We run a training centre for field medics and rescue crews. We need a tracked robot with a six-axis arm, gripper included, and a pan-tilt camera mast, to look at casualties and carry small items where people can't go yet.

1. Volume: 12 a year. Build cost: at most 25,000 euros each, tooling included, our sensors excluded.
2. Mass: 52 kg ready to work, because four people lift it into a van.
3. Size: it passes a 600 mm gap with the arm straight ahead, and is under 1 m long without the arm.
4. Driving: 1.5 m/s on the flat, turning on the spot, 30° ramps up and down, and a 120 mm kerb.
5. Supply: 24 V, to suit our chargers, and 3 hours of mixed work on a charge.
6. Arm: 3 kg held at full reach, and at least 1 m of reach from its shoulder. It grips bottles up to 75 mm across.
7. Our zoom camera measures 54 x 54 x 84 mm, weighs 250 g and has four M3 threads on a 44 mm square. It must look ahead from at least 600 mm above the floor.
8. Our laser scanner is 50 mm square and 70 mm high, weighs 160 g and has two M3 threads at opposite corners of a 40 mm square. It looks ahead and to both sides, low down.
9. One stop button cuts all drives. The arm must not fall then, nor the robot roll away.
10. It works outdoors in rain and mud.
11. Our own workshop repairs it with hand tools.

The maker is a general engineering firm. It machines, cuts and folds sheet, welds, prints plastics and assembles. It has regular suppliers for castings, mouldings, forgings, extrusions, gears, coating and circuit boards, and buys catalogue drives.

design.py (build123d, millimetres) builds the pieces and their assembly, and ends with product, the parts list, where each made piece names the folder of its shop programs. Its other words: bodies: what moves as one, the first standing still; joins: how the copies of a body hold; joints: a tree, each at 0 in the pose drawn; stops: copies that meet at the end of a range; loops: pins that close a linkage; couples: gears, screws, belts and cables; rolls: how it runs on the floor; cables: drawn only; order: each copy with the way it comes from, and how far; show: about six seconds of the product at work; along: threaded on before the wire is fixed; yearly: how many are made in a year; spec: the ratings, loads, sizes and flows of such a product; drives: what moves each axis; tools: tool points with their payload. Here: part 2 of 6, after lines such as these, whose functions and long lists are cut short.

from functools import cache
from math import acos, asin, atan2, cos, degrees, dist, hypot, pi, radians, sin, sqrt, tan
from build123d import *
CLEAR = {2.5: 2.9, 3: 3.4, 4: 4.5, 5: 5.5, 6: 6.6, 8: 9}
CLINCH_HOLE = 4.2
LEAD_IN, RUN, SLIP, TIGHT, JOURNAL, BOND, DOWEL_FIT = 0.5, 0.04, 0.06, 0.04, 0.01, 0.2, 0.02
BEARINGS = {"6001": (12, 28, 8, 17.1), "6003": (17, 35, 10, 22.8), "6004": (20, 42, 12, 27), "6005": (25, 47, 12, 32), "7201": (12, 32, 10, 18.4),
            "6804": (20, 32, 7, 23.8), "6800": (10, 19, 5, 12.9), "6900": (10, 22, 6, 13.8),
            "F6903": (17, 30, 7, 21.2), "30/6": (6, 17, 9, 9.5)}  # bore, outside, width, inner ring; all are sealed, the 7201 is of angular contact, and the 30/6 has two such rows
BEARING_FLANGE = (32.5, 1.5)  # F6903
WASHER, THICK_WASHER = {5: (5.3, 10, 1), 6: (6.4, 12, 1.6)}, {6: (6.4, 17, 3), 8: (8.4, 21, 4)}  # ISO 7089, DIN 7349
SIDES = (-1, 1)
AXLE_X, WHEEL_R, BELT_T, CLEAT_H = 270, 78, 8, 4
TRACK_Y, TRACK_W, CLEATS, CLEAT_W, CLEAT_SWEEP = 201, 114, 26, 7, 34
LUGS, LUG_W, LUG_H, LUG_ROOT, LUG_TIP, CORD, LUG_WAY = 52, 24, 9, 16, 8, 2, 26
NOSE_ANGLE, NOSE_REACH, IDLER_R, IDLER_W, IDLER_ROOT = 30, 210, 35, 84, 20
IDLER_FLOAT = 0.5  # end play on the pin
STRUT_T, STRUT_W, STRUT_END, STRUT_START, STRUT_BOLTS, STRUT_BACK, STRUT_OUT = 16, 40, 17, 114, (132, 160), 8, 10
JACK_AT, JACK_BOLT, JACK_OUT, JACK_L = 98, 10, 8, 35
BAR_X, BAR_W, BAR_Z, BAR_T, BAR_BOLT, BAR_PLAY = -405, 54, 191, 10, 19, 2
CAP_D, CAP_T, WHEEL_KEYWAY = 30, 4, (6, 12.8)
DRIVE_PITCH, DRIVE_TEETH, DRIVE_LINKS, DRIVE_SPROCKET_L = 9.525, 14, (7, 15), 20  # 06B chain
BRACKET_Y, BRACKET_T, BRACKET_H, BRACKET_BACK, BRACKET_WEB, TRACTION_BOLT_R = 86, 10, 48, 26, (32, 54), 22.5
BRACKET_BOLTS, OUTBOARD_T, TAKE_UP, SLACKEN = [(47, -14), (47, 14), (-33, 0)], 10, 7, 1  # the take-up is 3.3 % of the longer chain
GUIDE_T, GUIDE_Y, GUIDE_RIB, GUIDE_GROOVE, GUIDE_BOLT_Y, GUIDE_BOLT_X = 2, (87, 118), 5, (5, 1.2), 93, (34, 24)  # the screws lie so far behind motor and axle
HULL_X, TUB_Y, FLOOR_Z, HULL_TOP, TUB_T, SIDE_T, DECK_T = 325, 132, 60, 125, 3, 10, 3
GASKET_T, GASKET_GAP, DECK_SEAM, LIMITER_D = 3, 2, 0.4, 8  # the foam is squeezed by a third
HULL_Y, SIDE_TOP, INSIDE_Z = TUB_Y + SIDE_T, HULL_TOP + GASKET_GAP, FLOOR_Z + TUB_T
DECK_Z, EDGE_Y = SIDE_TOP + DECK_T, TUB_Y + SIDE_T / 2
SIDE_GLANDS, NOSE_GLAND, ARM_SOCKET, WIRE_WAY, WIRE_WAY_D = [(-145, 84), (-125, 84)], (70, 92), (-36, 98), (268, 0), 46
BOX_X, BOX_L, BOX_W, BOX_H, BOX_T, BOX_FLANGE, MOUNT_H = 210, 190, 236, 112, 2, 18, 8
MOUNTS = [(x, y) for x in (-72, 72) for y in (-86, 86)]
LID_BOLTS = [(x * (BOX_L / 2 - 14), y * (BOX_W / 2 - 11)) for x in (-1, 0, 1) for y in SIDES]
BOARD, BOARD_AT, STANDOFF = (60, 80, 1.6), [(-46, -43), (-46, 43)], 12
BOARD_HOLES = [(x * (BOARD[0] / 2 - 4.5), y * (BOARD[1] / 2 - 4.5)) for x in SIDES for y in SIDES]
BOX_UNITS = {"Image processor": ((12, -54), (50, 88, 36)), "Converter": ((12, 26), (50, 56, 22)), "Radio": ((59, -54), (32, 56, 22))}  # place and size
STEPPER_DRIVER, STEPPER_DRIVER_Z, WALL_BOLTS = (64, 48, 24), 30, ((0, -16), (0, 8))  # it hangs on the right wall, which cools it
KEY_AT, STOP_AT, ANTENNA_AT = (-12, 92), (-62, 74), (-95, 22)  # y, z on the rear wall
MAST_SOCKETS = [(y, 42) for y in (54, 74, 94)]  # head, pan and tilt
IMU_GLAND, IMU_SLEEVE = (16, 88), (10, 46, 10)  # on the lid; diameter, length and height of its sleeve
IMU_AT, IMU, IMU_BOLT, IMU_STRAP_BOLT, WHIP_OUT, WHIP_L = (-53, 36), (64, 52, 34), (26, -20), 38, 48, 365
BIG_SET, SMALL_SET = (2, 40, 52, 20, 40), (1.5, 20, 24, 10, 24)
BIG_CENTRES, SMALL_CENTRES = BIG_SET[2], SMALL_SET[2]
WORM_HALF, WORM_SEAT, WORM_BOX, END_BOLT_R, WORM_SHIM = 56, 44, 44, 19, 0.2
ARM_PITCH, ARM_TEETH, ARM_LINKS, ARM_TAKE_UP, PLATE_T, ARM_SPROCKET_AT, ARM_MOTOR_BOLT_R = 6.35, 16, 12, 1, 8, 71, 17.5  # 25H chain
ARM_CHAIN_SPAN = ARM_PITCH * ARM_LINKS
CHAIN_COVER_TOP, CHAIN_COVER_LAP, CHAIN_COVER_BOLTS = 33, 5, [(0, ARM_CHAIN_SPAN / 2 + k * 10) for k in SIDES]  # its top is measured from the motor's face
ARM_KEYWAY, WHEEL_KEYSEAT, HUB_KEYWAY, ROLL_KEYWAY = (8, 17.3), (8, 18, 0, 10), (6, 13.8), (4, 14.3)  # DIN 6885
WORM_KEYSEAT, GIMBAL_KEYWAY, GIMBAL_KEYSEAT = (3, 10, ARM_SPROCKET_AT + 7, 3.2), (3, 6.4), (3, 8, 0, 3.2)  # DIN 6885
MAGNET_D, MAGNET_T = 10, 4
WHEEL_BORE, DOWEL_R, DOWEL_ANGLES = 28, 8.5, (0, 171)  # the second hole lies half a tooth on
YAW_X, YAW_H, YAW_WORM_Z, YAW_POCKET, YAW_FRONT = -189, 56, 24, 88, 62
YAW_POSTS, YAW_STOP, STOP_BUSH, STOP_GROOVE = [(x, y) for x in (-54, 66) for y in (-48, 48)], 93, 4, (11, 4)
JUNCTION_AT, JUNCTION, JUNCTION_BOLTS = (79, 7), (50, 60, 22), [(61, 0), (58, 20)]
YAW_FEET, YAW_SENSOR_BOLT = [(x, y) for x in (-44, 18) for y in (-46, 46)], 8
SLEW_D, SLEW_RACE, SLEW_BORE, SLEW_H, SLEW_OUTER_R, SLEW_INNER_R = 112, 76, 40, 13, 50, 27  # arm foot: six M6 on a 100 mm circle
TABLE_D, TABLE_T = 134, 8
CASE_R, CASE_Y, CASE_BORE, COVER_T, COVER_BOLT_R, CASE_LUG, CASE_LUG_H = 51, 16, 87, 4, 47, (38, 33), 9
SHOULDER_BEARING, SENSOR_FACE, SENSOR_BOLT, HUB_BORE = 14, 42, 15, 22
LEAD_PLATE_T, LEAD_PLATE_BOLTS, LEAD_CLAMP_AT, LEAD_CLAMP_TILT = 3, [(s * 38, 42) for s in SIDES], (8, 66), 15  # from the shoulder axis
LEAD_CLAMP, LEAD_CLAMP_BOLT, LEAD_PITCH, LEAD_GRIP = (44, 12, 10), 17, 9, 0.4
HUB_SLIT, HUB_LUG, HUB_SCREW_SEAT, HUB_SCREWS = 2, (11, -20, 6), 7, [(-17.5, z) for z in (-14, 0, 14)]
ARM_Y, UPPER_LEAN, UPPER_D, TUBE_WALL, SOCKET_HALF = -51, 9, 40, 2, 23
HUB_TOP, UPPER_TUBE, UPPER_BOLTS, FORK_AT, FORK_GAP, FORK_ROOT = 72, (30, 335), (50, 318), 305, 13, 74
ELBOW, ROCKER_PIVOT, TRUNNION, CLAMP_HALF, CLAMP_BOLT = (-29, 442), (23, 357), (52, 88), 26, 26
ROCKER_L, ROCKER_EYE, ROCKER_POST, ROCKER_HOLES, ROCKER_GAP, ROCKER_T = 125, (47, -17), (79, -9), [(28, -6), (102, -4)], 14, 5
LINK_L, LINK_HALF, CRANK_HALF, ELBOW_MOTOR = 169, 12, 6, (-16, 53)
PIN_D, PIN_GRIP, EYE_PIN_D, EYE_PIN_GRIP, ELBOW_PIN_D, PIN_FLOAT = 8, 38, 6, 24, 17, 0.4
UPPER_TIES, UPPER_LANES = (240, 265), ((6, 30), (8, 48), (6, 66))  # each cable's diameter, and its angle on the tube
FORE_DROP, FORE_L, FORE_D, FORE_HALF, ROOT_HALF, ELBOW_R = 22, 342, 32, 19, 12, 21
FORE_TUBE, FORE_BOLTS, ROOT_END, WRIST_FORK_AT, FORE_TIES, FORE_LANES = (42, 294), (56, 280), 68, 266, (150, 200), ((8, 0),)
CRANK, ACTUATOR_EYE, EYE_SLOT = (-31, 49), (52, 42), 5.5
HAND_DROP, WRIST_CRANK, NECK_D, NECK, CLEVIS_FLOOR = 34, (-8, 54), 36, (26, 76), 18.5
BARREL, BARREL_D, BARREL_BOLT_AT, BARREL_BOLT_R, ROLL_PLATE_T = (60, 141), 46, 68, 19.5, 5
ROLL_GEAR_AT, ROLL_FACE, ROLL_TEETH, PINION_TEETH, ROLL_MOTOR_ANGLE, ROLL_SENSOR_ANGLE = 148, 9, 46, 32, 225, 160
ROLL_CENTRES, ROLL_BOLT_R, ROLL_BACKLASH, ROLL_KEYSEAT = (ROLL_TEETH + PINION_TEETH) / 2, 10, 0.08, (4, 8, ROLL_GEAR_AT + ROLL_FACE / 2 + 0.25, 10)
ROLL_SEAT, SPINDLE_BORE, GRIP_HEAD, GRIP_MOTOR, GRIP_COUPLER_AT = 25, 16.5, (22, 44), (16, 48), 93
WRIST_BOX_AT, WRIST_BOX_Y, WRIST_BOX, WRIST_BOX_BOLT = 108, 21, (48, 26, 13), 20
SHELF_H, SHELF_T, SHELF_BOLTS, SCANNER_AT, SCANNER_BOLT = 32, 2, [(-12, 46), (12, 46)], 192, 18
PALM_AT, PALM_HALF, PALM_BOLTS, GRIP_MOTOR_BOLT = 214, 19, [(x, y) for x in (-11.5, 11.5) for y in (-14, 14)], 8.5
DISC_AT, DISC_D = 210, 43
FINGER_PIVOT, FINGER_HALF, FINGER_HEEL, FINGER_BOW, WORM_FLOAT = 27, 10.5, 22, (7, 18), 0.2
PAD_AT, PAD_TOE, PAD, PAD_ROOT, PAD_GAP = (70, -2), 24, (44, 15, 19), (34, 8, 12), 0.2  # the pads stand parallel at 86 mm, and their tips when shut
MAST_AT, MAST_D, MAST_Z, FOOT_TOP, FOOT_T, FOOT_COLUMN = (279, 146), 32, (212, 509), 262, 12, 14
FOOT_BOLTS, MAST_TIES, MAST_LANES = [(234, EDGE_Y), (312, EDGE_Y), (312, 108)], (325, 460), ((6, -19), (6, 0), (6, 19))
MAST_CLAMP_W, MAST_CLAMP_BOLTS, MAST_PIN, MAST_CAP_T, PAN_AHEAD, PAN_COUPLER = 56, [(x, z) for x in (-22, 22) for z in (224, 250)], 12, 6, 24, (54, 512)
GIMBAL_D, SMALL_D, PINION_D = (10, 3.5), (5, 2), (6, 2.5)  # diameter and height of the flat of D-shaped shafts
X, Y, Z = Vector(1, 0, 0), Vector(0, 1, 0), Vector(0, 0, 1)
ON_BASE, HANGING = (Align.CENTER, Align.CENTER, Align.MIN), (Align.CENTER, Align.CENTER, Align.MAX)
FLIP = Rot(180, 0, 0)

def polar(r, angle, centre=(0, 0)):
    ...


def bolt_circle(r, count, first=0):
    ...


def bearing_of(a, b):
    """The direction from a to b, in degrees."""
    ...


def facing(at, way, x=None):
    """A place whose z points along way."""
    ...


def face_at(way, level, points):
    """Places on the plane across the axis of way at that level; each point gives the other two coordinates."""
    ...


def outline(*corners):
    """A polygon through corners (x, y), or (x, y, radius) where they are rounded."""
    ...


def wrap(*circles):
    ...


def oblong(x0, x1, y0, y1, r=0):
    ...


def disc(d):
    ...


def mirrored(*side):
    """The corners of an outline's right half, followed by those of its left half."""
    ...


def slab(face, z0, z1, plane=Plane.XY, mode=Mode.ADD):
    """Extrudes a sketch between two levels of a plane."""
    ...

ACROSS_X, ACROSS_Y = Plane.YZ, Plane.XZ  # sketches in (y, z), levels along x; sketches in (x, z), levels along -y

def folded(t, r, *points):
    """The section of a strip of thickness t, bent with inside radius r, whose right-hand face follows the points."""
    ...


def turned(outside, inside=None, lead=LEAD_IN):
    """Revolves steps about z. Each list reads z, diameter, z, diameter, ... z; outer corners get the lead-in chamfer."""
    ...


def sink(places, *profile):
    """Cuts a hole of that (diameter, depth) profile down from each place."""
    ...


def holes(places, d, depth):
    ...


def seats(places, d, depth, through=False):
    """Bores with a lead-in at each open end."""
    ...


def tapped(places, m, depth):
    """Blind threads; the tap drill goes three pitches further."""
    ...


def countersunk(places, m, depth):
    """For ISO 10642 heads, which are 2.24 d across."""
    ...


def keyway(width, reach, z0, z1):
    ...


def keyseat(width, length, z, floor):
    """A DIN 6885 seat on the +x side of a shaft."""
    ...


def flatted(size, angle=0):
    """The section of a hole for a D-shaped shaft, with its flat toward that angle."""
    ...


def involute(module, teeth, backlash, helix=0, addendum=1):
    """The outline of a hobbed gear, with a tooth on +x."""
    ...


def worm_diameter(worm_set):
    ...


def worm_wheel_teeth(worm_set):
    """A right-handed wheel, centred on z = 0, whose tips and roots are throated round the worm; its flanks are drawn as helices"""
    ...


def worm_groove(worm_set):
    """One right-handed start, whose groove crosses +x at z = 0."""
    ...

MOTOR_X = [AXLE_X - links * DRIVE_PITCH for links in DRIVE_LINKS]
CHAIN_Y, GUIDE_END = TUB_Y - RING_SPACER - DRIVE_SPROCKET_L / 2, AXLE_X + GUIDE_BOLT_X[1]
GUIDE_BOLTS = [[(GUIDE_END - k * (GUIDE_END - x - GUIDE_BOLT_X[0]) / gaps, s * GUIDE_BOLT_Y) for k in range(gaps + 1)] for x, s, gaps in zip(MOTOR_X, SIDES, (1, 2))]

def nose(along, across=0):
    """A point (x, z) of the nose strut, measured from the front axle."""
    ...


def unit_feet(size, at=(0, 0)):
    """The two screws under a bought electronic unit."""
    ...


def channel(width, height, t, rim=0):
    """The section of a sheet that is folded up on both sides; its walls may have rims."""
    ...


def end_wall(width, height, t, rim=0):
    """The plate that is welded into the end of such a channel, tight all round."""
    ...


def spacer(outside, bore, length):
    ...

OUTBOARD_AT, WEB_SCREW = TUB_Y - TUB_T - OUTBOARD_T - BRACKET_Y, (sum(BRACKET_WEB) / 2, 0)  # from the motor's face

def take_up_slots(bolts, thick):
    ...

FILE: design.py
@cache
def make_bearing_plate():
    """Its bearing carries the end of the gearmotor's shaft, and takes two thirds of the chain's pull."""
    half, (inner, outer), (_, seat, width, _) = BRACKET_H / 2, BRACKET_WEB, BEARINGS["6001"]
    with BuildPart() as plate:
        slab(wrap((inner, -half, 0), (outer, -half, 0), (outer, half, 0), (inner, half, 0), (0, 0, half - 3), (BRACKET_BOLTS[2][0] - TAKE_UP, 0, 9), (0, 0, half - 3)), 0, OUTBOARD_T)
        holes(face_at(-Z, 0, [(0, 0)]), seat - 5, OUTBOARD_T)
        seats(face_at(-Z, 0, [(0, 0)]), seat - DOWEL_FIT, width)
        take_up_slots(BRACKET_BOLTS, OUTBOARD_T)
        countersunk(face_at(Z, OUTBOARD_T, [WEB_SCREW]), 5, OUTBOARD_T)
    return plate.part


def chain_guide(k):
    """It lies on the floor under the whole lower run, whose rollers ride on the rib between its grooves. Its origin lies under the axle sprocket."""
    s, (wide, deep), front, rear = SIDES[k], GUIDE_GROOVE, MOTOR_X[k] - AXLE_X - TAKE_UP - DRIVE_PITCH, GUIDE_BOLT_X[1] + 6
    with BuildPart() as guide:
        slab(oblong(front, rear, *(s * (y - CHAIN_Y) for y in GUIDE_Y)), 0, GUIDE_T)
        for side in SIDES:
            slab(oblong(front, rear, side * GUIDE_RIB / 2, side * (GUIDE_RIB / 2 + wide)), GUIDE_T - deep, GUIDE_T, mode=Mode.SUBTRACT)
        holes(face_at(Z, GUIDE_T, [(x - AXLE_X, y - s * CHAIN_Y) for x, y in GUIDE_BOLTS[k]]), CLEAR[4], GUIDE_T)
    return guide.part


@cache
def make_left_chain_guide():
    return chain_guide(0)


@cache
def make_right_chain_guide():
    return chain_guide(1)


BAR_BOLTS_X = [BAR_X + k * BAR_BOLT for k in SIDES]


@cache
def make_strut():
    """Drawn as seen from the left; its slots let the jack screw tension the belt."""
    idler, edge = nose(NOSE_REACH), STRUT_W / 2
    with BuildPart() as strut:
        slab(wrap((*idler, STRUT_END), (*nose(STRUT_BOLTS[1] + 16, 8 - edge), 8), (*nose(STRUT_START, -edge), 0), (*nose(STRUT_START, edge), 0),
                  (BAR_X + BAR_W / 2 - 4, BAR_Z - 4, 4), (BAR_X - BAR_W / 2 + 0.5, BAR_Z + 3, -3)), -STRUT_T / 2, STRUT_T / 2)
        for u in STRUT_BOLTS:
            slab(wrap((*nose(u - STRUT_OUT), CLEAR[6] / 2), (*nose(u + STRUT_BACK), CLEAR[6] / 2)), -STRUT_T, STRUT_T, mode=Mode.SUBTRACT)
        holes(face_at(Z, STRUT_T / 2, [idler]), IDLER_ROOT, STRUT_T)
        tapped(face_at(Y, BAR_Z, [(x, 0) for x in BAR_BOLTS_X]), 5, 10.5)
    return strut.part


@cache
def make_jack_block():
    with BuildPart() as block:
        slab(oblong(-6, 6, -16, 16, 2), 0, STRUT_T)
        holes(face_at(Z, STRUT_T, [(0, k * JACK_BOLT) for k in SIDES]), 5, STRUT_T)
        holes(face_at(X, 6, [(0, JACK_OUT)]), 6, 12)
    return block.part


BAR_BOLTS = [(x - BAR_X, s * (TUB_Y - STRUT_T / 2)) for x in BAR_BOLTS_X for s in SIDES]
LIDAR_BOLTS = [(-20, -20), (20, 20)]  # two M3 on the scanner's 40 mm square


@cache
def make_nose_bar():
    """It braces the struts; its slots let each belt be tensioned by itself."""
    with BuildPart() as bar:
        slab(oblong(-BAR_W / 2, BAR_W / 2, -TUB_Y, TUB_Y, 3), 0, BAR_T)
        for x, y in BAR_BOLTS:
            slab(wrap((x - BAR_PLAY, y, CLEAR[5] / 2), (x + BAR_PLAY, y, CLEAR[5] / 2)), 0, BAR_T, mode=Mode.SUBTRACT)
        holes(face_at(Z, BAR_T, LIDAR_BOLTS), CLEAR[3], BAR_T)
    return bar.part


IDLER_AT = TRACK_Y - IDLER_W / 2 - TUB_Y  # from the strut's outer face


@cache
def make_idler():
    _, seat, width, _ = BEARINGS["6003"]
    flank = (IDLER_W - LUG_WAY) / 2
    with BuildPart() as idler:
        turned((0, 2 * IDLER_R, flank, 2 * (IDLER_R - LUG_H - 3), IDLER_W - flank, 2 * IDLER_R, IDLER_W), (0, seat - 2 * TIGHT, width, 30, IDLER_W - width, seat - 2 * TIGHT, IDLER_W))
    return idler.part


@cache
def make_idler_pin():
    """The washer bottoms on its end, and the inner rings slide on it, so that the plastic idler grows and shrinks without loading its bearings."""
    end = IDLER_AT + IDLER_W + IDLER_FLOAT
    with BuildPart() as pin:
        turned((0.5 - STRUT_T, IDLER_ROOT - RUN, 0, CAP_D, 5, 22, IDLER_AT, BEARINGS["6003"][0] - JOURNAL, end))
        tapped(face_at(Z, end, [(0, 0)]) + face_at(-Z, 0.5 - STRUT_T, [(0, 0)]), 8, 16)
    return pin.part


# ---------------------------------------------------------------- electronics box

STANDOFFS = [(x + u, y + v) for x, y in BOARD_AT for u, v in BOARD_HOLES]
IMU_HOLES = [(k * IMU_BOLT[0], k * IMU_BOLT[1]) for k in SIDES]
IMU_BOLTS = [(IMU_AT[0] + x, IMU_AT[1] + y) for x, y in IMU_HOLES]
IMU_STRAP_BOLTS = [(IMU_AT[0], IMU_AT[1] + k * IMU_STRAP_BOLT) for k in SIDES]
BOX_SECTION, BOX_WALL_BOLTS = (BOX_W, BOX_H, BOX_T, BOX_FLANGE), [(x, STEPPER_DRIVER_Z + z) for x, z in WALL_BOLTS]


@cache
def make_box():
    with BuildPart() as box:
        slab(channel(*BOX_SECTION), -BOX_L / 2, BOX_L / 2, ACROSS_X)
        holes(face_at(Z, BOX_H, LID_BOLTS), CLINCH_HOLE, BOX_T)
        for points, d in ((MOUNTS, CLEAR[4]), (STANDOFFS, CLINCH_HOLE), ([(WIRE_WAY[0] - BOX_X, WIRE_WAY[1])], WIRE_WAY_D),
                          ([p for at, size in BOX_UNITS.values() for p in unit_feet(size, at)], CLEAR[4])):
            holes(face_at(Z, BOX_T, points), d, BOX_T)
        holes(face_at(Y, BOX_W / 2, BOX_WALL_BOLTS), CLEAR[4], BOX_T)
    return box.part


@cache
def make_box_front():
    with BuildPart() as wall:
        slab(end_wall(*BOX_SECTION), 0, BOX_T)
    return wall.part


@cache
def make_box_rear():
    with BuildPart() as wall:
        slab(end_wall(*BOX_SECTION), 0, BOX_T)
        holes(face_at(Z, BOX_T, [KEY_AT, STOP_AT]), 16.4, BOX_T)
        holes(face_at(Z, BOX_T, [ANTENNA_AT, *MAST_SOCKETS]), 12.4, BOX_T)
    return wall.part


@cache
def make_lid_gasket():
    with BuildPart() as gasket:
        slab(oblong(-BOX_L / 2, BOX_L / 2, -BOX_W / 2, BOX_W / 2, 3), 0, GASKET_T)
        slab(oblong(8 - BOX_L / 2, BOX_L / 2 - 8, BOX_FLANGE - BOX_W / 2, BOX_W / 2 - BOX_FLANGE, 3), 0, GASKET_T, mode=Mode.SUBTRACT)
        holes(face_at(Z, GASKET_T, LID_BOLTS), LIMITER_D, GASKET_T)
    return gasket.part


@cache
def make_lid():
    with BuildPart() as lid:
        slab(oblong(-BOX_L / 2, BOX_L / 2, -BOX_W / 2, BOX_W / 2, 3), 0, BOX_T)
        holes(face_at(Z, BOX_T, LID_BOLTS), CLEAR[3], BOX_T)
        holes(face_at(Z, BOX_T, IMU_BOLTS + IMU_STRAP_BOLTS), CLINCH_HOLE, BOX_T)
        holes(face_at(Z, BOX_T, [IMU_GLAND]), 12.4, BOX_T)
    return lid.part


@cache
def make_imu_strap():
    side, end = IMU[1] / 2 + 2, IMU_STRAP_BOLT + 6
    with BuildPart() as strap:
        slab(folded(1, 1.5, (-end, 0), (-side, 0), (-side, IMU[2]), (side, IMU[2]), (side, 0), (end, 0)), -5, 5, ACROSS_X)
        holes(face_at(Z, 1, [(0, k * IMU_STRAP_BOLT) for k in SIDES]), CLEAR[3], 1)
    return strap.part


@cache
def make_processor_board():
    with BuildPart() as board:
        Box(*BOARD, align=ON_BASE)
        holes(face_at(Z, BOARD[2], BOARD_HOLES), 3.2, BOARD[2])
    return board.part


# ---------------------------------------------------------------- worm drive of yaw and shoulder

END_BOLTS = bolt_circle(END_BOLT_R, 4, 45)
ARM_MOTOR_BOLTS = bolt_circle(ARM_MOTOR_BOLT_R, 4, 45)
WORM_SPIGOT = WORM_HALF - WORM_SEAT - BEARINGS["7201"][2]


def worm_bore(frame):
    """One bore along the frame's z for a worm and both its bearings, which cap and motor plate shut in."""
    front, rear = frame * FLIP * Pos(0, 0, WORM_HALF), frame * Pos(0, 0, WORM_HALF)
    seats([rear], BEARINGS["7201"][1], 2 * WORM_HALF, through=True)
    tapped([end * Pos(p) for end in (front, rear) for p in END_BOLTS], 3, 9)


@cache
def make_arm_worm():
    """Its leading journal is a push fit, since the worm is screwed in past its wheel."""
    half, journal = BIG_SET[4] / 2, WORM_SEAT + BEARINGS["7201"][2]
    with BuildPart() as worm:
        turned((-journal, 12 - JOURNAL, -WORM_SEAT, 17, -half, worm_diameter(BIG_SET) + 2 * BIG_SET[0], half, 17, WORM_SEAT, 12 + JOURNAL, journal + 1, 10 - RUN, ARM_SPROCKET_AT + 14))
        worm_groove(BIG_SET)
        keyseat(*WORM_KEYSEAT)
    return worm.part


@cache
def make_arm_wheel():
    face = BIG_SET[3]
    with BuildPart() as wheel:
        worm_wheel_teeth(BIG_SET)
        seats(face_at(Z, face / 2, [(0, 0)]), WHEEL_BORE, face, through=True)
        keyway(*ARM_KEYWAY, -face, face)
        for s in SIDES:
            revolve(Plane.XZ.location * outline((21, s * face), (22, s * 3.5, 2), (32, s * 3.5, 2), (33, s * face)), Axis.Z, mode=Mode.SUBTRACT)
    return wheel.part


@cache
def make_worm_cap():
    """A shim under its spigot, picked at assembly, takes the end play out of the worm."""
    with BuildPart() as cap:
        turned((WORM_SHIM - WORM_SPIGOT, BEARINGS["7201"][1] - SLIP, 0, WORM_BOX, 6), (WORM_SHIM - WORM_SPIGOT, 26, 1, 0, 6))
        holes(face_at(Z, 6, END_BOLTS), CLEAR[3], 6)
    return cap.part


@cache
def make_motor_plate():
    """It shuts the worm's bearing in and carries the gearmotor, in slots that take up the chain."""
    half = WORM_BOX / 2
    slot = lambda x, y, d: wrap((x, y + ARM_CHAIN_SPAN - ARM_TAKE_UP, d / 2), (x, y + ARM_CHAIN_SPAN + ARM_TAKE_UP, d / 2))
    with BuildPart() as plate:
        slab(wrap((0, 0, half), (0, ARM_CHAIN_SPAN + ARM_TAKE_UP, half)), 0, PLATE_T)
        Cylinder((BEARINGS["7201"][1] - SLIP) / 2, WORM_SPIGOT, align=HANGING)
        sink(face_at(-Z, -WORM_SPIGOT, [(0, 0)]), (26, 0), (26, 3), (13, 3), (13, PLATE_T + WORM_SPIGOT))
        holes(face_at(Z, PLATE_T, END_BOLTS), CLEAR[3], PLATE_T)
        holes(face_at(Z, PLATE_T, CHAIN_COVER_BOLTS), 3, PLATE_T)
        slab(slot(0, 0, 25 + SLIP), 0, 2.5, mode=Mode.SUBTRACT)
        for x, y, d in ((0, 0, 14), *((*p, CLEAR[4]) for p in ARM_MOTOR_BOLTS)):
            slab(slot(x, y, d), 0, PLATE_T, mode=Mode.SUBTRACT)
    return plate.part


@cache
def make_chain_cover():
    """A lid for the shoulder's chain. Its skirt laps the motor plate's edge, and its two posts stand on the plate, inside the chain."""
    around = lambda out: wrap((0, 0, WORM_BOX / 2 + out), (0, ARM_CHAIN_SPAN + ARM_TAKE_UP, WORM_BOX / 2 + out))
    low, top = PLATE_T - CHAIN_COVER_LAP, CHAIN_COVER_TOP
    with BuildPart() as cover:
        slab(around(2.5), low, top)
        slab(around(0.5), low, top - 2, mode=Mode.SUBTRACT)
        with Locations(*((x, y, PLATE_T) for x, y in CHAIN_COVER_BOLTS)):
            Cylinder(4.5, top - PLATE_T - 1, align=ON_BASE)
        holes(face_at(Z, top, CHAIN_COVER_BOLTS), CLEAR[3], top - PLATE_T)
    return cover.part


# ---------------------------------------------------------------- yaw and shoulder

YAW_WORM = facing((BIG_CENTRES, 0, YAW_WORM_Z), Y, -X)
SHOULDER_WORM = facing((0, BIG_CENTRES, 0), X, -Y)
SLEW_OUTER_BOLTS, SLEW_INNER_BOLTS = bolt_circle(SLEW_OUTER_R, 6, 30), bolt_circle(SLEW_INNER_R, 6)
YAW_STOP_AT = SLEW_OUTER_BOLTS[1]
COVER_BOLTS = bolt_circle(COVER_BOLT_R, 6)
CASE_LUGS = [(x * CASE_LUG[0], y * CASE_LUG[1]) for x in SIDES for y in SIDES]
SPINDLE_TOP, SPINDLE_END, YAW_FLOOR = YAW_H + 1 - YAW_WORM_Z, -BIG_SET[3] / 2 - 4, 3


@cache
def make_yaw_housing():
    """Screwed to floor and deck, which take the arm's moment as a couple."""
    rear, height = BIG_CENTRES + WORM_BOX / 2, SIDE_TOP - INSIDE_Z
    with BuildPart() as housing:
        slab(outline((-YAW_FRONT, -WORM_HALF, 8), (rear, -WORM_HALF, 2), (rear, WORM_HALF, 2), (-YAW_FRONT, WORM_HALF, 8)), 0, YAW_H)
        with Locations(*YAW_POSTS):
            Cylinder(6, height, align=ON_BASE)
        tapped(face_at(Z, height, YAW_POSTS), 5, 11)
        seats(face_at(Z, YAW_H, [(0, 0)]), YAW_POCKET, YAW_H - YAW_FLOOR)
        worm_bore(YAW_WORM)
        tapped(face_at(Z, YAW_H, SLEW_OUTER_BOLTS), 6, 11)
        tapped(face_at(-Z, 0, YAW_FEET), 6, 15)
        countersunk(face_at(-Z, 0, [(0, k * YAW_SENSOR_BOLT) for k in SIDES]), 2.5, YAW_FLOOR)
        holes(face_at(-X, -YAW_FRONT, [(0, 8)]), 6, 22)
    return housing.part


@cache
def make_yaw_spindle():
    half = BIG_SET[3] / 2
    with BuildPart() as spindle:
        turned((SPINDLE_END, 24, -half, WHEEL_BORE + TIGHT, half, 36, SPINDLE_TOP - 12, 66, SPINDLE_TOP, SLEW_BORE - SLIP, SPINDLE_TOP + SLEW_H + 4))
        holes(face_at(Z, SPINDLE_TOP, SLEW_INNER_BOLTS), 5, 12)
        holes(face_at(Z, SPINDLE_TOP + SLEW_H + 4, [(0, 0)]), 28, 36)
        holes(face_at(-Z, SPINDLE_END, [(0, 0)]), MAGNET_D + 0.1, MAGNET_T)
        keyseat(*WHEEL_KEYSEAT)
    return spindle.part


@cache
def make_turntable():
    """The head of the stop screw runs in the groove underneath"""
    width, depth = STOP_GROOVE
    middle, half = bearing_of((0, 0), YAW_STOP_AT), YAW_STOP - degrees((width - 10) / 2 / SLEW_OUTER_R)
    with BuildPart() as table:
        turned((0, TABLE_D, TABLE_T), (0, SLEW_BORE, 5, 0, TABLE_T))
        countersunk(face_at(Z, TABLE_T, SLEW_INNER_BOLTS), 5, TABLE_T)
        holes(face_at(Z, TABLE_T, [(x, y + CASE_Y) for x, y in CASE_LUGS]), 5, TABLE_T)
        holes(face_at(Z, TABLE_T, JUNCTION_BOLTS), 4, TABLE_T)
        with BuildSketch():
            SlotArc(Edge.make_three_point_arc(*(polar(SLEW_OUTER_R, middle + a) for a in (-half, 0, half))), width)
        extrude(amount=depth, mode=Mode.SUBTRACT)
    return table.part


@cache
def make_shoulder_case():
    """The wheel's axis is z; the worm lies above it, along x."""
    half, foot, top = WORM_BOX / 2, CASE_LUG[0] + 7, BIG_CENTRES + WORM_BOX / 2
    side = [(foot, -CASE_R, 0), (foot, CASE_LUG_H - CASE_R, 0), (*polar(CASE_R + 8.2, -29), -8), (0, 0, CASE_R), (*polar(CASE_R + 8.2, 19), -8), (WORM_HALF, BIG_CENTRES - half, 0), (WORM_HALF, top, 0)]
    with BuildPart() as case:
        slab(wrap(*mirrored(*side)), -half, half)
        corners = Face(Wire.make_polygon([(BIG_CENTRES, -half - 1), (top + 1, -half - 1), (top + 1, half + 1), (BIG_CENTRES, half + 1)]))
        slab(corners - wrap((BIG_CENTRES - 1, 0, half), (BIG_CENTRES, 0, half)), -WORM_HALF, WORM_HALF, ACROSS_X, Mode.SUBTRACT)
        for s in SIDES:
            slab(oblong(s * (CASE_LUG[0] - 7), s * foot, -CASE_R, CASE_LUG_H - CASE_R), -CASE_LUG[1] - 6, CASE_LUG[1] + 6)
            tapped(face_at(Z * s, s * half, COVER_BOLTS), 3, 7)
        seats(face_at(Z, half, [(0, 0)]), CASE_BORE, WORM_BOX, through=True)
        worm_bore(SHOULDER_WORM)
        holes(face_at(-Y, -CASE_R, CASE_LUGS), CLEAR[5], CASE_LUG_H)
        tapped(face_at(Z, half, LEAD_PLATE_BOLTS), 3, 6)
    return case.part


def on_lead_clamp(x, y):
    return polar(y, LEAD_CLAMP_TILT + 90, polar(x, LEAD_CLAMP_TILT, LEAD_CLAMP_AT))


@cache
def make_lead_guide():
    """It carries the clamp from which the arm's leads rise, over the shoulder axis and ahead of the chain."""
    (left, right), x, y = LEAD_PLATE_BOLTS, LEAD_CLAMP[0] / 2 - 3, LEAD_CLAMP[1] / 2 - 3
    with BuildPart() as guide:
        slab(wrap((*left, 6), (*right, 6), (*on_lead_clamp(x, y), 3), (*on_lead_clamp(-x, y), 3)) - disc(2 * CASE_R + 1), 0, LEAD_PLATE_T)
        holes(face_at(Z, LEAD_PLATE_T, LEAD_PLATE_BOLTS), CLEAR[3], LEAD_PLATE_T)
        holes(face_at(Z, LEAD_PLATE_T, [on_lead_clamp(s * LEAD_CLAMP_BOLT, 0) for s in SIDES]), 3, LEAD_PLATE_T)
    return guide.part


def in_lead_clamp(k):
    """Where the middle of a lead lies: across the clamp, and over the guide."""
    return (k - 1) * LEAD_PITCH, UPPER_LANES[k][0] / 2 - LEAD_GRIP / 2


@cache
def make_lead_clamp():
    """The leads run along y, each squeezed a little in its groove."""
    width, length, height = LEAD_CLAMP
    with BuildPart() as clamp:
        slab(outline(*mirrored((width / 2, 0), (width / 2, height, 1))), -length / 2, length / 2, ACROSS_Y)
        for k, (d, _) in enumerate(UPPER_LANES):
            x = in_lead_clamp(k)[0]
            slab(wrap((x, -d, d / 2), (x, d / 2 - LEAD_GRIP, d / 2)), -length, length, ACROSS_Y, Mode.SUBTRACT)
        countersunk(face_at(Z, height, [(s * LEAD_CLAMP_BOLT, 0) for s in SIDES]), 3, height)
    return clamp.part


def shoulder_cover(end, inside):
    half, (_, seat, width, _) = WORM_BOX / 2, BEARINGS["6005"]
    with BuildPart() as cover:
        turned((SHOULDER_BEARING, 56, half - 3, CASE_BORE - SLIP, half, 2 * CASE_R, half + COVER_T, 58, end), (SHOULDER_BEARING, seat, SHOULDER_BEARING + width, *inside, end))
        holes(face_at(Z, half + COVER_T, COVER_BOLTS), CLEAR[3], COVER_T)
    return cover.part


SEAL_AT = SHOULDER_BEARING + BEARINGS["6005"][2] + 1


@cache
def make_seal_cover():
    return shoulder_cover(SEAL_AT + 7, (40, SEAL_AT, 35))


@cache
def make_sensor_cover():
    with BuildPart() as cover:
        add(shoulder_cover(SENSOR_FACE, (40, SEAL_AT + 2, 16)))
        tapped(face_at(Z, SENSOR_FACE, [(k * SENSOR_BOLT, 0) for k in SIDES]), 3, 7)
    return cover.part


HUB_AT = CASE_Y - ARM_Y - SOCKET_HALF  # the hub's inner face, from the wheel's middle
HUB_KEYSEAT, HUB_CAP_AT = (6, 40, HUB_AT + SOCKET_HALF, 7.5), SOCKET_HALF + 0.1


@cache
def make_shoulder_shaft():
    """The step only places the hub. The end stands proud of it, so that the cap's screw bears on steel."""
    half, end = BIG_SET[3] / 2, HUB_AT + SOCKET_HALF + HUB_CAP_AT
    with BuildPart() as shaft:
        turned((1 - SENSOR_FACE, 14, -SEAL_AT, 25 + JOURNAL, -SHOULDER_BEARING, WHEEL_BORE + TIGHT, half, 31.5, SHOULDER_BEARING, 25 + JOURNAL, HUB_AT, HUB_BORE - DOWEL_FIT, end))
        tapped(face_at(Z, end, [(0, 0)]), 8, 14)
        holes(face_at(-Z, 1 - SENSOR_FACE, [(0, 0)]), MAGNET_D + 0.1, MAGNET_T)
        keyseat(*WHEEL_KEYSEAT)
        keyseat(*HUB_KEYSEAT)
    return shaft.part


# ---------------------------------------------------------------- upper arm and elbow

def round_socket(half, radius, start, end, plane):
    """Rounds the four long edges of a square socket."""
    slab(oblong(-half - 2, half + 2, -half - 2, half + 2) - oblong(-half, half, -half, half, radius), start, end, plane, Mode.SUBTRACT)


def cross_holes(levels, d):
    for z in levels:
        holes([facing((d / 2, 0, z), X)], 5.2, d)


@cache
def make_shoulder_hub():
    """Three screws draw its slit shut, so that it grips the shaft without play; the key, opposite the slit, clocks it and takes shocks."""
    (lug_x, lug_y, lug_r), (key, reach), bore = HUB_LUG, HUB_KEYWAY, SOCKET_HALF - HUB_SCREW_SEAT
    with BuildPart() as hub:
        slab(wrap(*mirrored((lug_x, lug_y, lug_r), (0, 0, SOCKET_HALF), (SOCKET_HALF, HUB_TOP, 0))), -SOCKET_HALF, SOCKET_HALF)
        round_socket(SOCKET_HALF, 11, -HUB_TOP, -UPPER_TUBE[0], ACROSS_Y)
        seats(face_at(Z, SOCKET_HALF, [(0, 0)]), HUB_BORE, 2 * SOCKET_HALF, through=True)
        slab(oblong(-key / 2, key / 2, 0, reach), -SOCKET_HALF, SOCKET_HALF, mode=Mode.SUBTRACT)
        slab(oblong(-HUB_SLIT / 2, HUB_SLIT / 2, lug_y - lug_r, 0), -SOCKET_HALF, SOCKET_HALF, mode=Mode.SUBTRACT)
        sink(face_at(-X, -SOCKET_HALF, HUB_SCREWS), (11, 0), (11, bore), (CLEAR[6], bore), (CLEAR[6], SOCKET_HALF))
        holes(face_at(X, SOCKET_HALF, HUB_SCREWS), 6, SOCKET_HALF)
        seats(face_at(Y, HUB_TOP, [(0, 0)]), UPPER_D + BOND, HUB_TOP - UPPER_TUBE[0])
        holes(face_at(Z, SOCKET_HALF, [(0, UPPER_BOLTS[0])]), 5.2, 2 * SOCKET_HALF)
    return hub.part


def arm_tube(d, ends, bolts):
    with BuildPart() as tube:
        turned((0, d, ends[1] - ends[0]), (0, d - 2 * TUBE_WALL, ends[1] - ends[0]), 0)
        cross_holes([at - ends[0] for at in bolts], d)
    return tube.part


@cache
def make_upper_tube():
    return arm_tube(UPPER_D, UPPER_TUBE, (*UPPER_BOLTS, TRUNNION[1]))


@cache
def make_fore_tube():
    return arm_tube(FORE_D, FORE_TUBE, FORE_BOLTS)


def clamp_half():
    """Two halves grip the tube and take the actuator's trunnions; a cross bolt keeps the thrust from shifting them."""
    reach = TRUNNION[0]
    with BuildPart() as clamp:
        slab(outline((-33, 0.5), (33, 0.5), (33, 16.5, 3.5), (reach + 11, 16.5), (reach + 11, CLAMP_HALF, 3), (-33, CLAMP_HALF, 2)), -13, 13, ACROSS_Y)
        holes(face_at(Y, 13, [(0, 0)]), UPPER_D, 26)
        seats(face_at(-Z, 16.5, [(reach, 0)]), PIN_D, CLAMP_HALF - 16.5)
        holes(face_at(Z, CLAMP_HALF, [(0, 0)]), 5.2, CLAMP_HALF)
    return clamp.part


CLAMP_BOLTS = [(k * CLAMP_BOLT, 0) for k in SIDES]


@cache
def make_trunnion_clamp():
    with BuildPart() as clamp:
        add(clamp_half())
        tapped(face_at(-Z, 0.5, CLAMP_BOLTS), 5, 16)
    return clamp.part


@cache
def make_trunnion_cap():
    with BuildPart() as cap:
        add(clamp_half())
        holes(face_at(Z, CLAMP_HALF, CLAMP_BOLTS), CLEAR[5], CLAMP_HALF)
    return cap.part


@cache
def make_elbow_fork():
    """Its origin is the mouth of its socket."""
    elbow, pivot = ((x, y - FORK_AT) for x, y in (ELBOW, ROCKER_PIVOT))
    half, depth = SOCKET_HALF, UPPER_TUBE[1] - FORK_AT
    with BuildPart() as fork:
        slab(wrap((-half, 0, 0), (half, 0, 0), (half + 7, depth + 6, -7), (*pivot, 10), (*elbow, ELBOW_R), (-half - 9, 62, -14), (-half + 6, depth + 8, 6)), -half, half)
        round_socket(half, 11, -depth, 0, ACROSS_Y)
        slab(oblong(FORK_ROOT, 180, -FORK_GAP, FORK_GAP, 6.5), -60, 60, ACROSS_X, Mode.SUBTRACT)
        sweep_of_rocker = wrap((*pivot, 11.5), (*polar(44, -82, pivot), 11.5), (*polar(50, 0, pivot), 11.5), (*polar(44, 52, pivot), 11.5))
        slab(sweep_of_rocker, ROCKER_GAP - 0.5, half, mode=Mode.SUBTRACT)
        slab(sweep_of_rocker, -half, 0.5 - ROCKER_GAP, mode=Mode.SUBTRACT)
        seats(face_at(-Y, 0, [(0, 0)]), UPPER_D + BOND, depth)
        seats(face_at(Z, half, [elbow]), BEARINGS["F6903"][1] - DOWEL_FIT, 2 * half, through=True)
        seats(face_at(Z, ROCKER_GAP - 0.5, [pivot]), 10, 2 * ROCKER_GAP - 1, through=True)
        holes(face_at(Z, half, [(0, UPPER_BOLTS[1] - FORK_AT)]), 5.2, 2 * half)
    return fork.part


ELBOW_FACE = SOCKET_HALF + BEARING_FLANGE[1]  # the bearings sit in the fork's cheeks, 42 apart
ELBOW_BEARING = ELBOW_FACE - BEARINGS["F6903"][2]


@cache
def make_elbow_pin():
    """It stops short, so that its screw clamps inner rings, spacers and crank together."""
    with BuildPart() as pin:
        turned((0.5 - 2 * ELBOW_FACE, ELBOW_PIN_D - JOURNAL, 0, THICK_WASHER[8][1], 3))
        tapped(face_at(-Z, 0.5 - 2 * ELBOW_FACE, [(0, 0)]), 8, 14)
    return pin.part


@cache
def make_rocker_plate():
    with BuildPart() as plate:
        slab(wrap((0, 0, 10), (*ROCKER_EYE, 10), (ROCKER_L, 0, 9)), -ROCKER_T / 2, ROCKER_T / 2)
        holes(face_at(Z, ROCKER_T / 2, [(0, 0), ROCKER_EYE, (ROCKER_L, 0)]), PIN_D, ROCKER_T)
        holes(face_at(Z, ROCKER_T / 2, [ROCKER_POST]), CLEAR[5], ROCKER_T)
        holes(face_at(Z, ROCKER_T / 2, ROCKER_HOLES), 9, ROCKER_T)
    return plate.part


@cache
def make_rocker_post():
    with BuildPart() as post:
        turned((-ROCKER_GAP, 10, ROCKER_GAP))
        tapped(face_at(Z, ROCKER_GAP, [(0, 0)]) + face_at(-Z, -ROCKER_GAP, [(0, 0)]), 5, 8.5)
    return post.part


@cache
def make_eye_spacer():
    return spacer(12, PIN_D + 0.2, ROCKER_GAP - 8.2)


@cache
def make_link():
    """Its forked end, at the origin, takes the crank."""
    with BuildPart() as link:
        slab(wrap((0, 0, 8), (LINK_L, 0, 8)), -LINK_HALF, LINK_HALF)
        slab(oblong(-20, 31, -CRANK_HALF - 0.5, CRANK_HALF + 0.5, 5.5), -8, 8, ACROSS_Y, Mode.SUBTRACT)
        slab(oblong(40, LINK_L - 16, -CRANK_HALF, CRANK_HALF, 5.5), -8, 8, ACROSS_Y, Mode.SUBTRACT)
        seats(face_at(Z, LINK_HALF, [(0, 0)]), PIN_D - DOWEL_FIT, 2 * LINK_HALF, through=True)
        seats(face_at(Z, LINK_HALF, [(LINK_L, 0)]), 10, 2 * LINK_HALF, through=True)
    return link.part


def clevis_pin(d, grip, groove):
    with BuildPart() as pin:
        turned((-grip - 3.5, d - RUN, -grip - PIN_FLOAT - 0.75, groove, -grip - PIN_FLOAT, d - RUN, 0, d + 4, 2), lead=0.4)
    return pin.part


@cache
def make_link_pin():
    return clevis_pin(PIN_D, PIN_GRIP, 6)  # groove for DIN 6799-6


@cache
def make_eye_pin():
    return clevis_pin(EYE_PIN_D, EYE_PIN_GRIP, 4)  # groove for DIN 6799-4


@cache
def make_elbow_crank():
    """The forearm's root: hub, crank, tube socket, and the clevis of the wrist actuator."""
    half, (eye_x, eye_y) = FORE_HALF, ACTUATOR_EYE
    with BuildPart() as crank:
        slab(wrap((0, 0, ELBOW_R), (*CRANK, 9)), -CRANK_HALF, CRANK_HALF)
        slab(wrap((0, 0, ELBOW_R), (38, -half, 0), (ROOT_END, -half, 0), (ROOT_END, half, 0), (ROOT_END - 1, half + 7, -7), (eye_x, eye_y, 8), (26, half + 10, -10)), -ROOT_HALF, ROOT_HALF)
        slab(outline((38, -half), (ROOT_END, -half), (ROOT_END, half), (26, half)), -half, half)
        slab(oblong(eye_x - 30, eye_x + 30, eye_y - 11, eye_y + 10), -EYE_SLOT, EYE_SLOT, mode=Mode.SUBTRACT)
        seats(face_at(Z, ROOT_HALF, [(0, 0)]), ELBOW_PIN_D, 2 * ROOT_HALF, through=True)
        seats(face_at(Z, CRANK_HALF, [CRANK]), 10, 2 * CRANK_HALF, through=True)
        seats(face_at(Z, ROOT_HALF, [ACTUATOR_EYE]), EYE_PIN_D, 2 * ROOT_HALF, through=True)
        seats(face_at(X, ROOT_END, [(0, 0)]), FORE_D + BOND, ROOT_END - FORE_TUBE[0])
        holes(face_at(Z, half, [(FORE_BOLTS[0], 0)]), 5.2, 2 * half)
    return crank.part


# ---------------------------------------------------------------- wrist and gripper

@cache
def make_wrist_fork():
    """Its origin is the wrist axis."""
    half, mouth, bottom = FORE_HALF, WRIST_FORK_AT - FORE_L, FORE_TUBE[1] - FORE_L
    with BuildPart() as fork:
        slab(wrap((mouth, half, 0), (mouth, -half, 0), (0, 0, half)), -half, half)
        round_socket(half, 6, mouth, bottom, ACROSS_X)
        slab(oblong(bottom + 3, 40, -ROOT_HALF - 0.6, ROOT_HALF + 0.6, 5.5), -half, half, ACROSS_Y, Mode.SUBTRACT)
        seats(face_at(-X, mouth, [(0, 0)]), FORE_D + BOND, bottom - mouth)
        seats(face_at(Z, half, [(0, 0)]), PIN_D, 2 * half, through=True)
        holes(face_at(Z, half, [(FORE_BOLTS[1] - FORE_L, 0)]), 5.2, 2 * half)
    return fork.part


SLIP_RING_D, SLIP_RING_AT, CIRCLIP_AT = 12.5, NECK[1] - 4, NECK[1] - 1.2

@cache
def make_knuckle():
    r, start, end = NECK_D / 2, *NECK
    with BuildPart() as knuckle:
        slab(wrap((0, 0, 15), (start, -r, 0), (start, r, 0), (14, r + 7, -7), (*WRIST_CRANK, 8)), -ROOT_HALF, ROOT_HALF)
        with Locations(facing((start, 0, 0), X)):
            Cylinder(r - SLIP / 2, end - start, align=ON_BASE)
        slab(oblong(-30, start + 1, CLEVIS_FLOOR, WRIST_CRANK[1] + 10), -EYE_SLOT, EYE_SLOT, mode=Mode.SUBTRACT)
        seats(face_at(Z, ROOT_HALF, [(0, 0)]), 10, 2 * ROOT_HALF, through=True)
        seats(face_at(Z, ROOT_HALF, [WRIST_CRANK]), EYE_PIN_D, 2 * ROOT_HALF, through=True)
        sink(face_at(X, end, [(0, 0)]), (28, 0), (28, 3), (SLIP_RING_D + 0.1, 3), (SLIP_RING_D + 0.1, 38))
        holes(face_at(Y, r, [(44, 0)]), 7, r)  # the slip ring's leads leave here
        for way in (Y, -Y, Z, -Z):
            tapped([facing(X * BARREL_BOLT_AT + way * r, way)], 3, 7)
    return knuckle.part


BARREL_BOLTS = bolt_circle(BARREL_BOLT_R, 4, 15)
ROLL_UNITS = [polar(ROLL_CENTRES, a) for a in (ROLL_MOTOR_ANGLE, ROLL_SENSOR_ANGLE)]
ROLL_UNIT_BOLTS = [polar(ROLL_BOLT_R, a + k * 90, polar(ROLL_CENTRES, a)) for a in (ROLL_MOTOR_ANGLE, ROLL_SENSOR_ANGLE) for k in SIDES]
FRONT_ROLL_BEARING = BARREL[1] - BEARINGS["6804"][2]
WRIST_BOX_BOLTS = [(0, WRIST_BOX_AT + k * WRIST_BOX_BOLT) for k in SIDES]


@cache
def make_barrel():
    """Barrel, spindle and their fittings are drawn along z, at their distance from the wrist axis."""
    (start, end), (_, seat, width, _) = BARREL, BEARINGS["6804"]
    with BuildPart() as barrel:
        turned((start, BARREL_D, end), (start, NECK_D, NECK[1], seat - DOWEL_FIT, NECK[1] + width, 28, FRONT_ROLL_BEARING, seat - DOWEL_FIT, end))
        tapped(face_at(Y, BARREL_D / 2, WRIST_BOX_BOLTS), 3, 6)
        holes([facing(Z * BARREL_BOLT_AT + way * BARREL_D / 2, way) for way in (X, -X, Y, -Y)], CLEAR[3], 8)
        tapped(face_at(Z, end, BARREL_BOLTS), 3, 8)
    return barrel.part


@cache
def make_roll_plate():
    """It shuts the front bearing in, and carries roll motor, roll sensor and the scanner's shelf."""
    motor, sensor = ROLL_UNITS
    ear_x, ear_y = SHELF_BOLTS[1]
    with BuildPart() as plate:
        slab(wrap((0, 0, 24), (ear_x, ear_y, 7), (-ear_x, ear_y, 7), (*sensor, 15), (*motor, 15)), 0, ROLL_PLATE_T)
        holes(face_at(Z, ROLL_PLATE_T, [(0, 0)]), 28, ROLL_PLATE_T)
        seats(face_at(-Z, 0, ROLL_UNITS), 10 + SLIP, ROLL_PLATE_T)
        countersunk(face_at(Z, ROLL_PLATE_T, BARREL_BOLTS + ROLL_UNIT_BOLTS), 3, ROLL_PLATE_T)
        holes(face_at(Z, ROLL_PLATE_T, SHELF_BOLTS), 3, ROLL_PLATE_T)
    return plate.part


@cache
def make_roll_spindle():
    """Hollow for the gripper's motor and its leads. Its journals slide into the bearings with retaining compound, and it is relieved between them."""
    rear, shoulder, journal = NECK[1] - 2.6, ROLL_GEAR_AT + ROLL_FACE, BEARINGS["6804"][0] - RUN
    with BuildPart() as spindle:
        turned((rear, journal, CIRCLIP_AT - 0.1, 19, NECK[1], journal, NECK[1] + 8, 19.6, FRONT_ROLL_BEARING - 1, journal, ROLL_GEAR_AT + 0.2, ROLL_SEAT - DOWEL_FIT, shoulder, 29,
                DISC_AT - 5, DISC_D, DISC_AT), (rear, SPINDLE_BORE, DISC_AT), 0.3)
        seats(face_at(Z, DISC_AT, [(0, 0)]), GRIP_HEAD[0] + 0.5, GRIP_HEAD[1] + 1)
        holes(face_at(Z, DISC_AT, PALM_BOLTS), CLEAR[3], 5)
        keyseat(*ROLL_KEYSEAT)
    return spindle.part


@cache
def make_roll_spacer():
    """Its small end bears on the inner ring, and its large end on the gear."""
    length = ROLL_GEAR_AT - BARREL[1]
    with BuildPart() as ring:
        turned((0, 23.5, 2, 27.5, length), (0, 20.2, length), 0.3)
    return ring.part


@cache
def make_roll_gear():
    with BuildPart() as gear:
        slab(involute(1, ROLL_TEETH, ROLL_BACKLASH), 0, ROLL_FACE)
        seats(face_at(Z, ROLL_FACE, [(0, 0)]), ROLL_SEAT, ROLL_FACE, through=True)
        keyway(*ROLL_KEYWAY, 0, ROLL_FACE)
    return gear.part


@cache
def make_roll_pinion():
    with BuildPart() as pinion:
        slab(involute(1, PINION_TEETH, ROLL_BACKLASH), 0, ROLL_FACE)
        turned((1, 14, ROLL_FACE + 7))
        slab(flatted(PINION_D), 0, ROLL_FACE + 7, mode=Mode.SUBTRACT)
        holes([facing((7, 0, ROLL_FACE + 3.5), X)], 3, 7)
    return pinion.part


SHELF_AT = BARREL[1] + ROLL_PLATE_T
SCANNER_BOLTS = [(0, SCANNER_AT + k * SCANNER_BOLT) for k in SIDES]


@cache
def make_scanner_shelf():
    with BuildPart() as shelf:
        slab(folded(SHELF_T, SHELF_T, (SHELF_H, PALM_AT + 6), (SHELF_H, SHELF_AT), (SHELF_BOLTS[0][1] + 7, SHELF_AT)), -20, 20, ACROSS_X)
        holes(face_at(-Z, SHELF_AT, SHELF_BOLTS) + face_at(-Y, SHELF_H, SCANNER_BOLTS), CLEAR[3], SHELF_T)
    return shelf.part


FINGER_PIVOTS = [(FINGER_PIVOT, s * SMALL_CENTRES) for s in (1, -1)]
PALM_WALL, PALM_BRIDGE, PALM_END = 6, FINGER_PIVOT + 15 + WORM_FLOAT, FINGER_PIVOT + 23
GRIP_MOTOR_BOLTS = [(k * GRIP_MOTOR_BOLT, 0) for k in SIDES]


@cache
def make_motor_disc():
    """It carries the gripper's motor, between spindle and palm."""
    thick = PALM_AT - DISC_AT
    with BuildPart() as plate:
        turned((0, DISC_D, thick), (0, 10 + SLIP, thick))
        holes(face_at(Z, thick, PALM_BOLTS), CLEAR[3], thick)
        countersunk(face_at(Z, thick, GRIP_MOTOR_BOLTS), 2.5, thick)
    return plate.part


@cache
def make_palm():
    """The fingers swing between its two plates; the worm bears on the rear wall and on the bridge."""
    gap = FINGER_HALF + 0.5
    side = [(0, -17, 0), (*FINGER_PIVOTS[1], 11), (PALM_END - 4, -6, 4)]
    with BuildPart() as palm:
        slab(wrap(*side, *((x, -y, r) for x, y, r in side[::-1])), -PALM_HALF, PALM_HALF)
        slab(oblong(PALM_WALL, PALM_BRIDGE, -gap, gap, 4.2), -40, 40, ACROSS_Y, Mode.SUBTRACT)
        for y0, y1 in ((-40, -5), (5, 40)):
            slab(oblong(FINGER_PIVOT, PALM_END + 1, -gap, gap), y0, y1, ACROSS_Y, Mode.SUBTRACT)
        seats(face_at(Z, PALM_HALF, FINGER_PIVOTS), PIN_D, 2 * PALM_HALF, through=True)
        holes(face_at(-X, 0, [(0, 0)]), 5.2, PALM_END)
        tapped(face_at(-X, 0, PALM_BOLTS), 3, 8.5)
    return palm.part


SMALL_HUB = SMALL_SET[4] / 2 + 8


@cache
def make_small_worm():
    """It slides on the gearmotor's D-shaft, which only turns it: its thrust goes through a washer into the palm, at either end."""
    half = SMALL_SET[4] / 2
    with BuildPart() as worm:
        turned((-SMALL_HUB, 12, -half, worm_diameter(SMALL_SET) + 2 * SMALL_SET[0], half, 12, half + 2))
        slab(flatted(SMALL_D), -SMALL_HUB, half + 2, mode=Mode.SUBTRACT)
        worm_groove(SMALL_SET)
    return worm.part


@cache
def make_finger_wheel():
    face = SMALL_SET[3]
    with BuildPart() as wheel:
        worm_wheel_teeth(SMALL_SET)
        seats(face_at(Z, face / 2, [(0, 0)]), PIN_D, face, through=True)
        holes(face_at(Z, face / 2, [polar(DOWEL_R, a) for a in DOWEL_ANGLES]), 4, face)
    return wheel.part


def on_pad(along, out):
    """A point of the finger, measured from the root of its pad."""
    return polar(out, 90 - PAD_TOE, polar(along, -PAD_TOE, PAD_AT))


@cache
def make_finger():
    """It pivots at the origin and shuts toward -y. It is bowed, so that a wide load meets only the pad."""
    (length, width, height), (inner, outer) = PAD_ROOT, FINGER_BOW
    knee = (on_pad(0, -width / 2)[1] - inner) / sin(radians(PAD_TOE))
    with BuildPart() as finger:
        slab(wrap((0, 0, 11), (FINGER_HEEL + 4, inner - 8, -8), (*on_pad(knee, -width / 2 - 12), -12), (*on_pad(length - 2, 2 - width / 2), 2), (*on_pad(length - 2, width / 2 - 2), 2),
                  (*on_pad(-2, width / 2 + 20), -20), (FINGER_HEEL + 14, outer - 18, 18), (FINGER_HEEL - 4, outer - 8, 8)), -FINGER_HALF, FINGER_HALF)
        for z0, z1 in ((height / 2, FINGER_HALF), (-FINGER_HALF, -height / 2)):
            slab(outline(on_pad(-10, -20), on_pad(length, -20), on_pad(length, 20), on_pad(-10, 20)), z0, z1, mode=Mode.SUBTRACT)
        slab(oblong(-20, FINGER_HEEL, -SMALL_SET[3] / 2 - 0.25, SMALL_SET[3] / 2 + 0.25, 4.5), -30, 30, ACROSS_Y, Mode.SUBTRACT)
        seats(face_at(Z, FINGER_HALF, [(0, 0)]), PIN_D, 2 * FINGER_HALF, through=True)
        holes(face_at(Z, FINGER_HALF, [(DOWEL_R, 0)]), 4 - DOWEL_FIT, 2 * FINGER_HALF)
    return finger.part


PAD_PLACE = facing((*PAD_AT, 0), (*polar(1, -PAD_TOE), 0), Z)


@cache
def make_finger_pad():
    """A rubber boot, open at z = 0; its tip is bevelled to meet the other pad flat."""
    (length, width, height), (depth, inner_w, inner_h) = PAD, PAD_ROOT
    with BuildPart() as pad:
        Box(height, width, length, align=ON_BASE)
        fillet(pad.edges().group_by(Axis.Z)[-1] + pad.edges().filter_by(Axis.Z), 3)
        Box(inner_h + 0.1, inner_w + 0.1, depth, align=ON_BASE, mode=Mode.SUBTRACT)
        split(bisect_by=Plane(PAD_PLACE.inverse() * facing((0, PAD_GAP - SMALL_CENTRES, 0), Y)))
    return pad.part


# ---------------------------------------------------------------- mast

FOOT_BACK = BOX_W / 2 + 2


@cache
def make_mast_foot():
    """Its origin lies on the deck, under the mast. The column stands 10 mm from the belt, and the saddle 30 mm over the cleats."""
    half, back, low, top = MAST_CLAMP_W / 2, FOOT_BACK - MAST_AT[1], MAST_Z[0] - DECK_Z, FOOT_TOP - DECK_Z
    bolts = [(x - MAST_AT[0], y - MAST_AT[1]) for x, y in FOOT_BOLTS]
    edge, front, leg, rear = HULL_Y - MAST_AT[1], bolts[0][0] - 8, bolts[2][0] - 5.5, bolts[2][0] + 8
    with BuildPart() as foot:
        slab(outline((front, edge), (front, back), (leg, back), (leg, bolts[2][1] - 8), (rear, bolts[2][1] - 8), (rear, edge)), 0, FOOT_T)
        column = mirrored((half, 0), (half, FOOT_T), (half - 6, FOOT_T, 5.2), (half - 6, low - 14, 8.2), (half, low), (half, top))
        slab(outline(*column), -back - FOOT_COLUMN, -back, ACROSS_Y)
        slab(oblong(-half, half, back, -0.5), low, top)
        holes(face_at(Z, top, [(0, 0)]), MAST_D, top - low)
        holes(face_at(-Z, 0, bolts), CLEAR[5], FOOT_T)
        tapped(face_at(Y, -0.5, [(x, z - DECK_Z) for x, z in MAST_CLAMP_BOLTS]), 5, 12)
    return foot.part


@cache
def make_mast_clamp():
    half, r, height = MAST_CLAMP_W / 2, MAST_D / 2, FOOT_TOP - MAST_Z[0]
    with BuildPart() as clamp:
        slab(outline((-half, 0.5), (half, 0.5), (half, r + 4, 1), (-half, r + 4, 1)), 0, height)
        holes(face_at(Z, height, [(0, 0)]), MAST_D, height)
        sink(face_at(Y, r + 4, [(x, z - MAST_Z[0]) for x, z in MAST_CLAMP_BOLTS]), (9.5, 0), (9.5, r - 6), (CLEAR[5], r - 6), (CLEAR[5], r + 4))
    return clamp.part
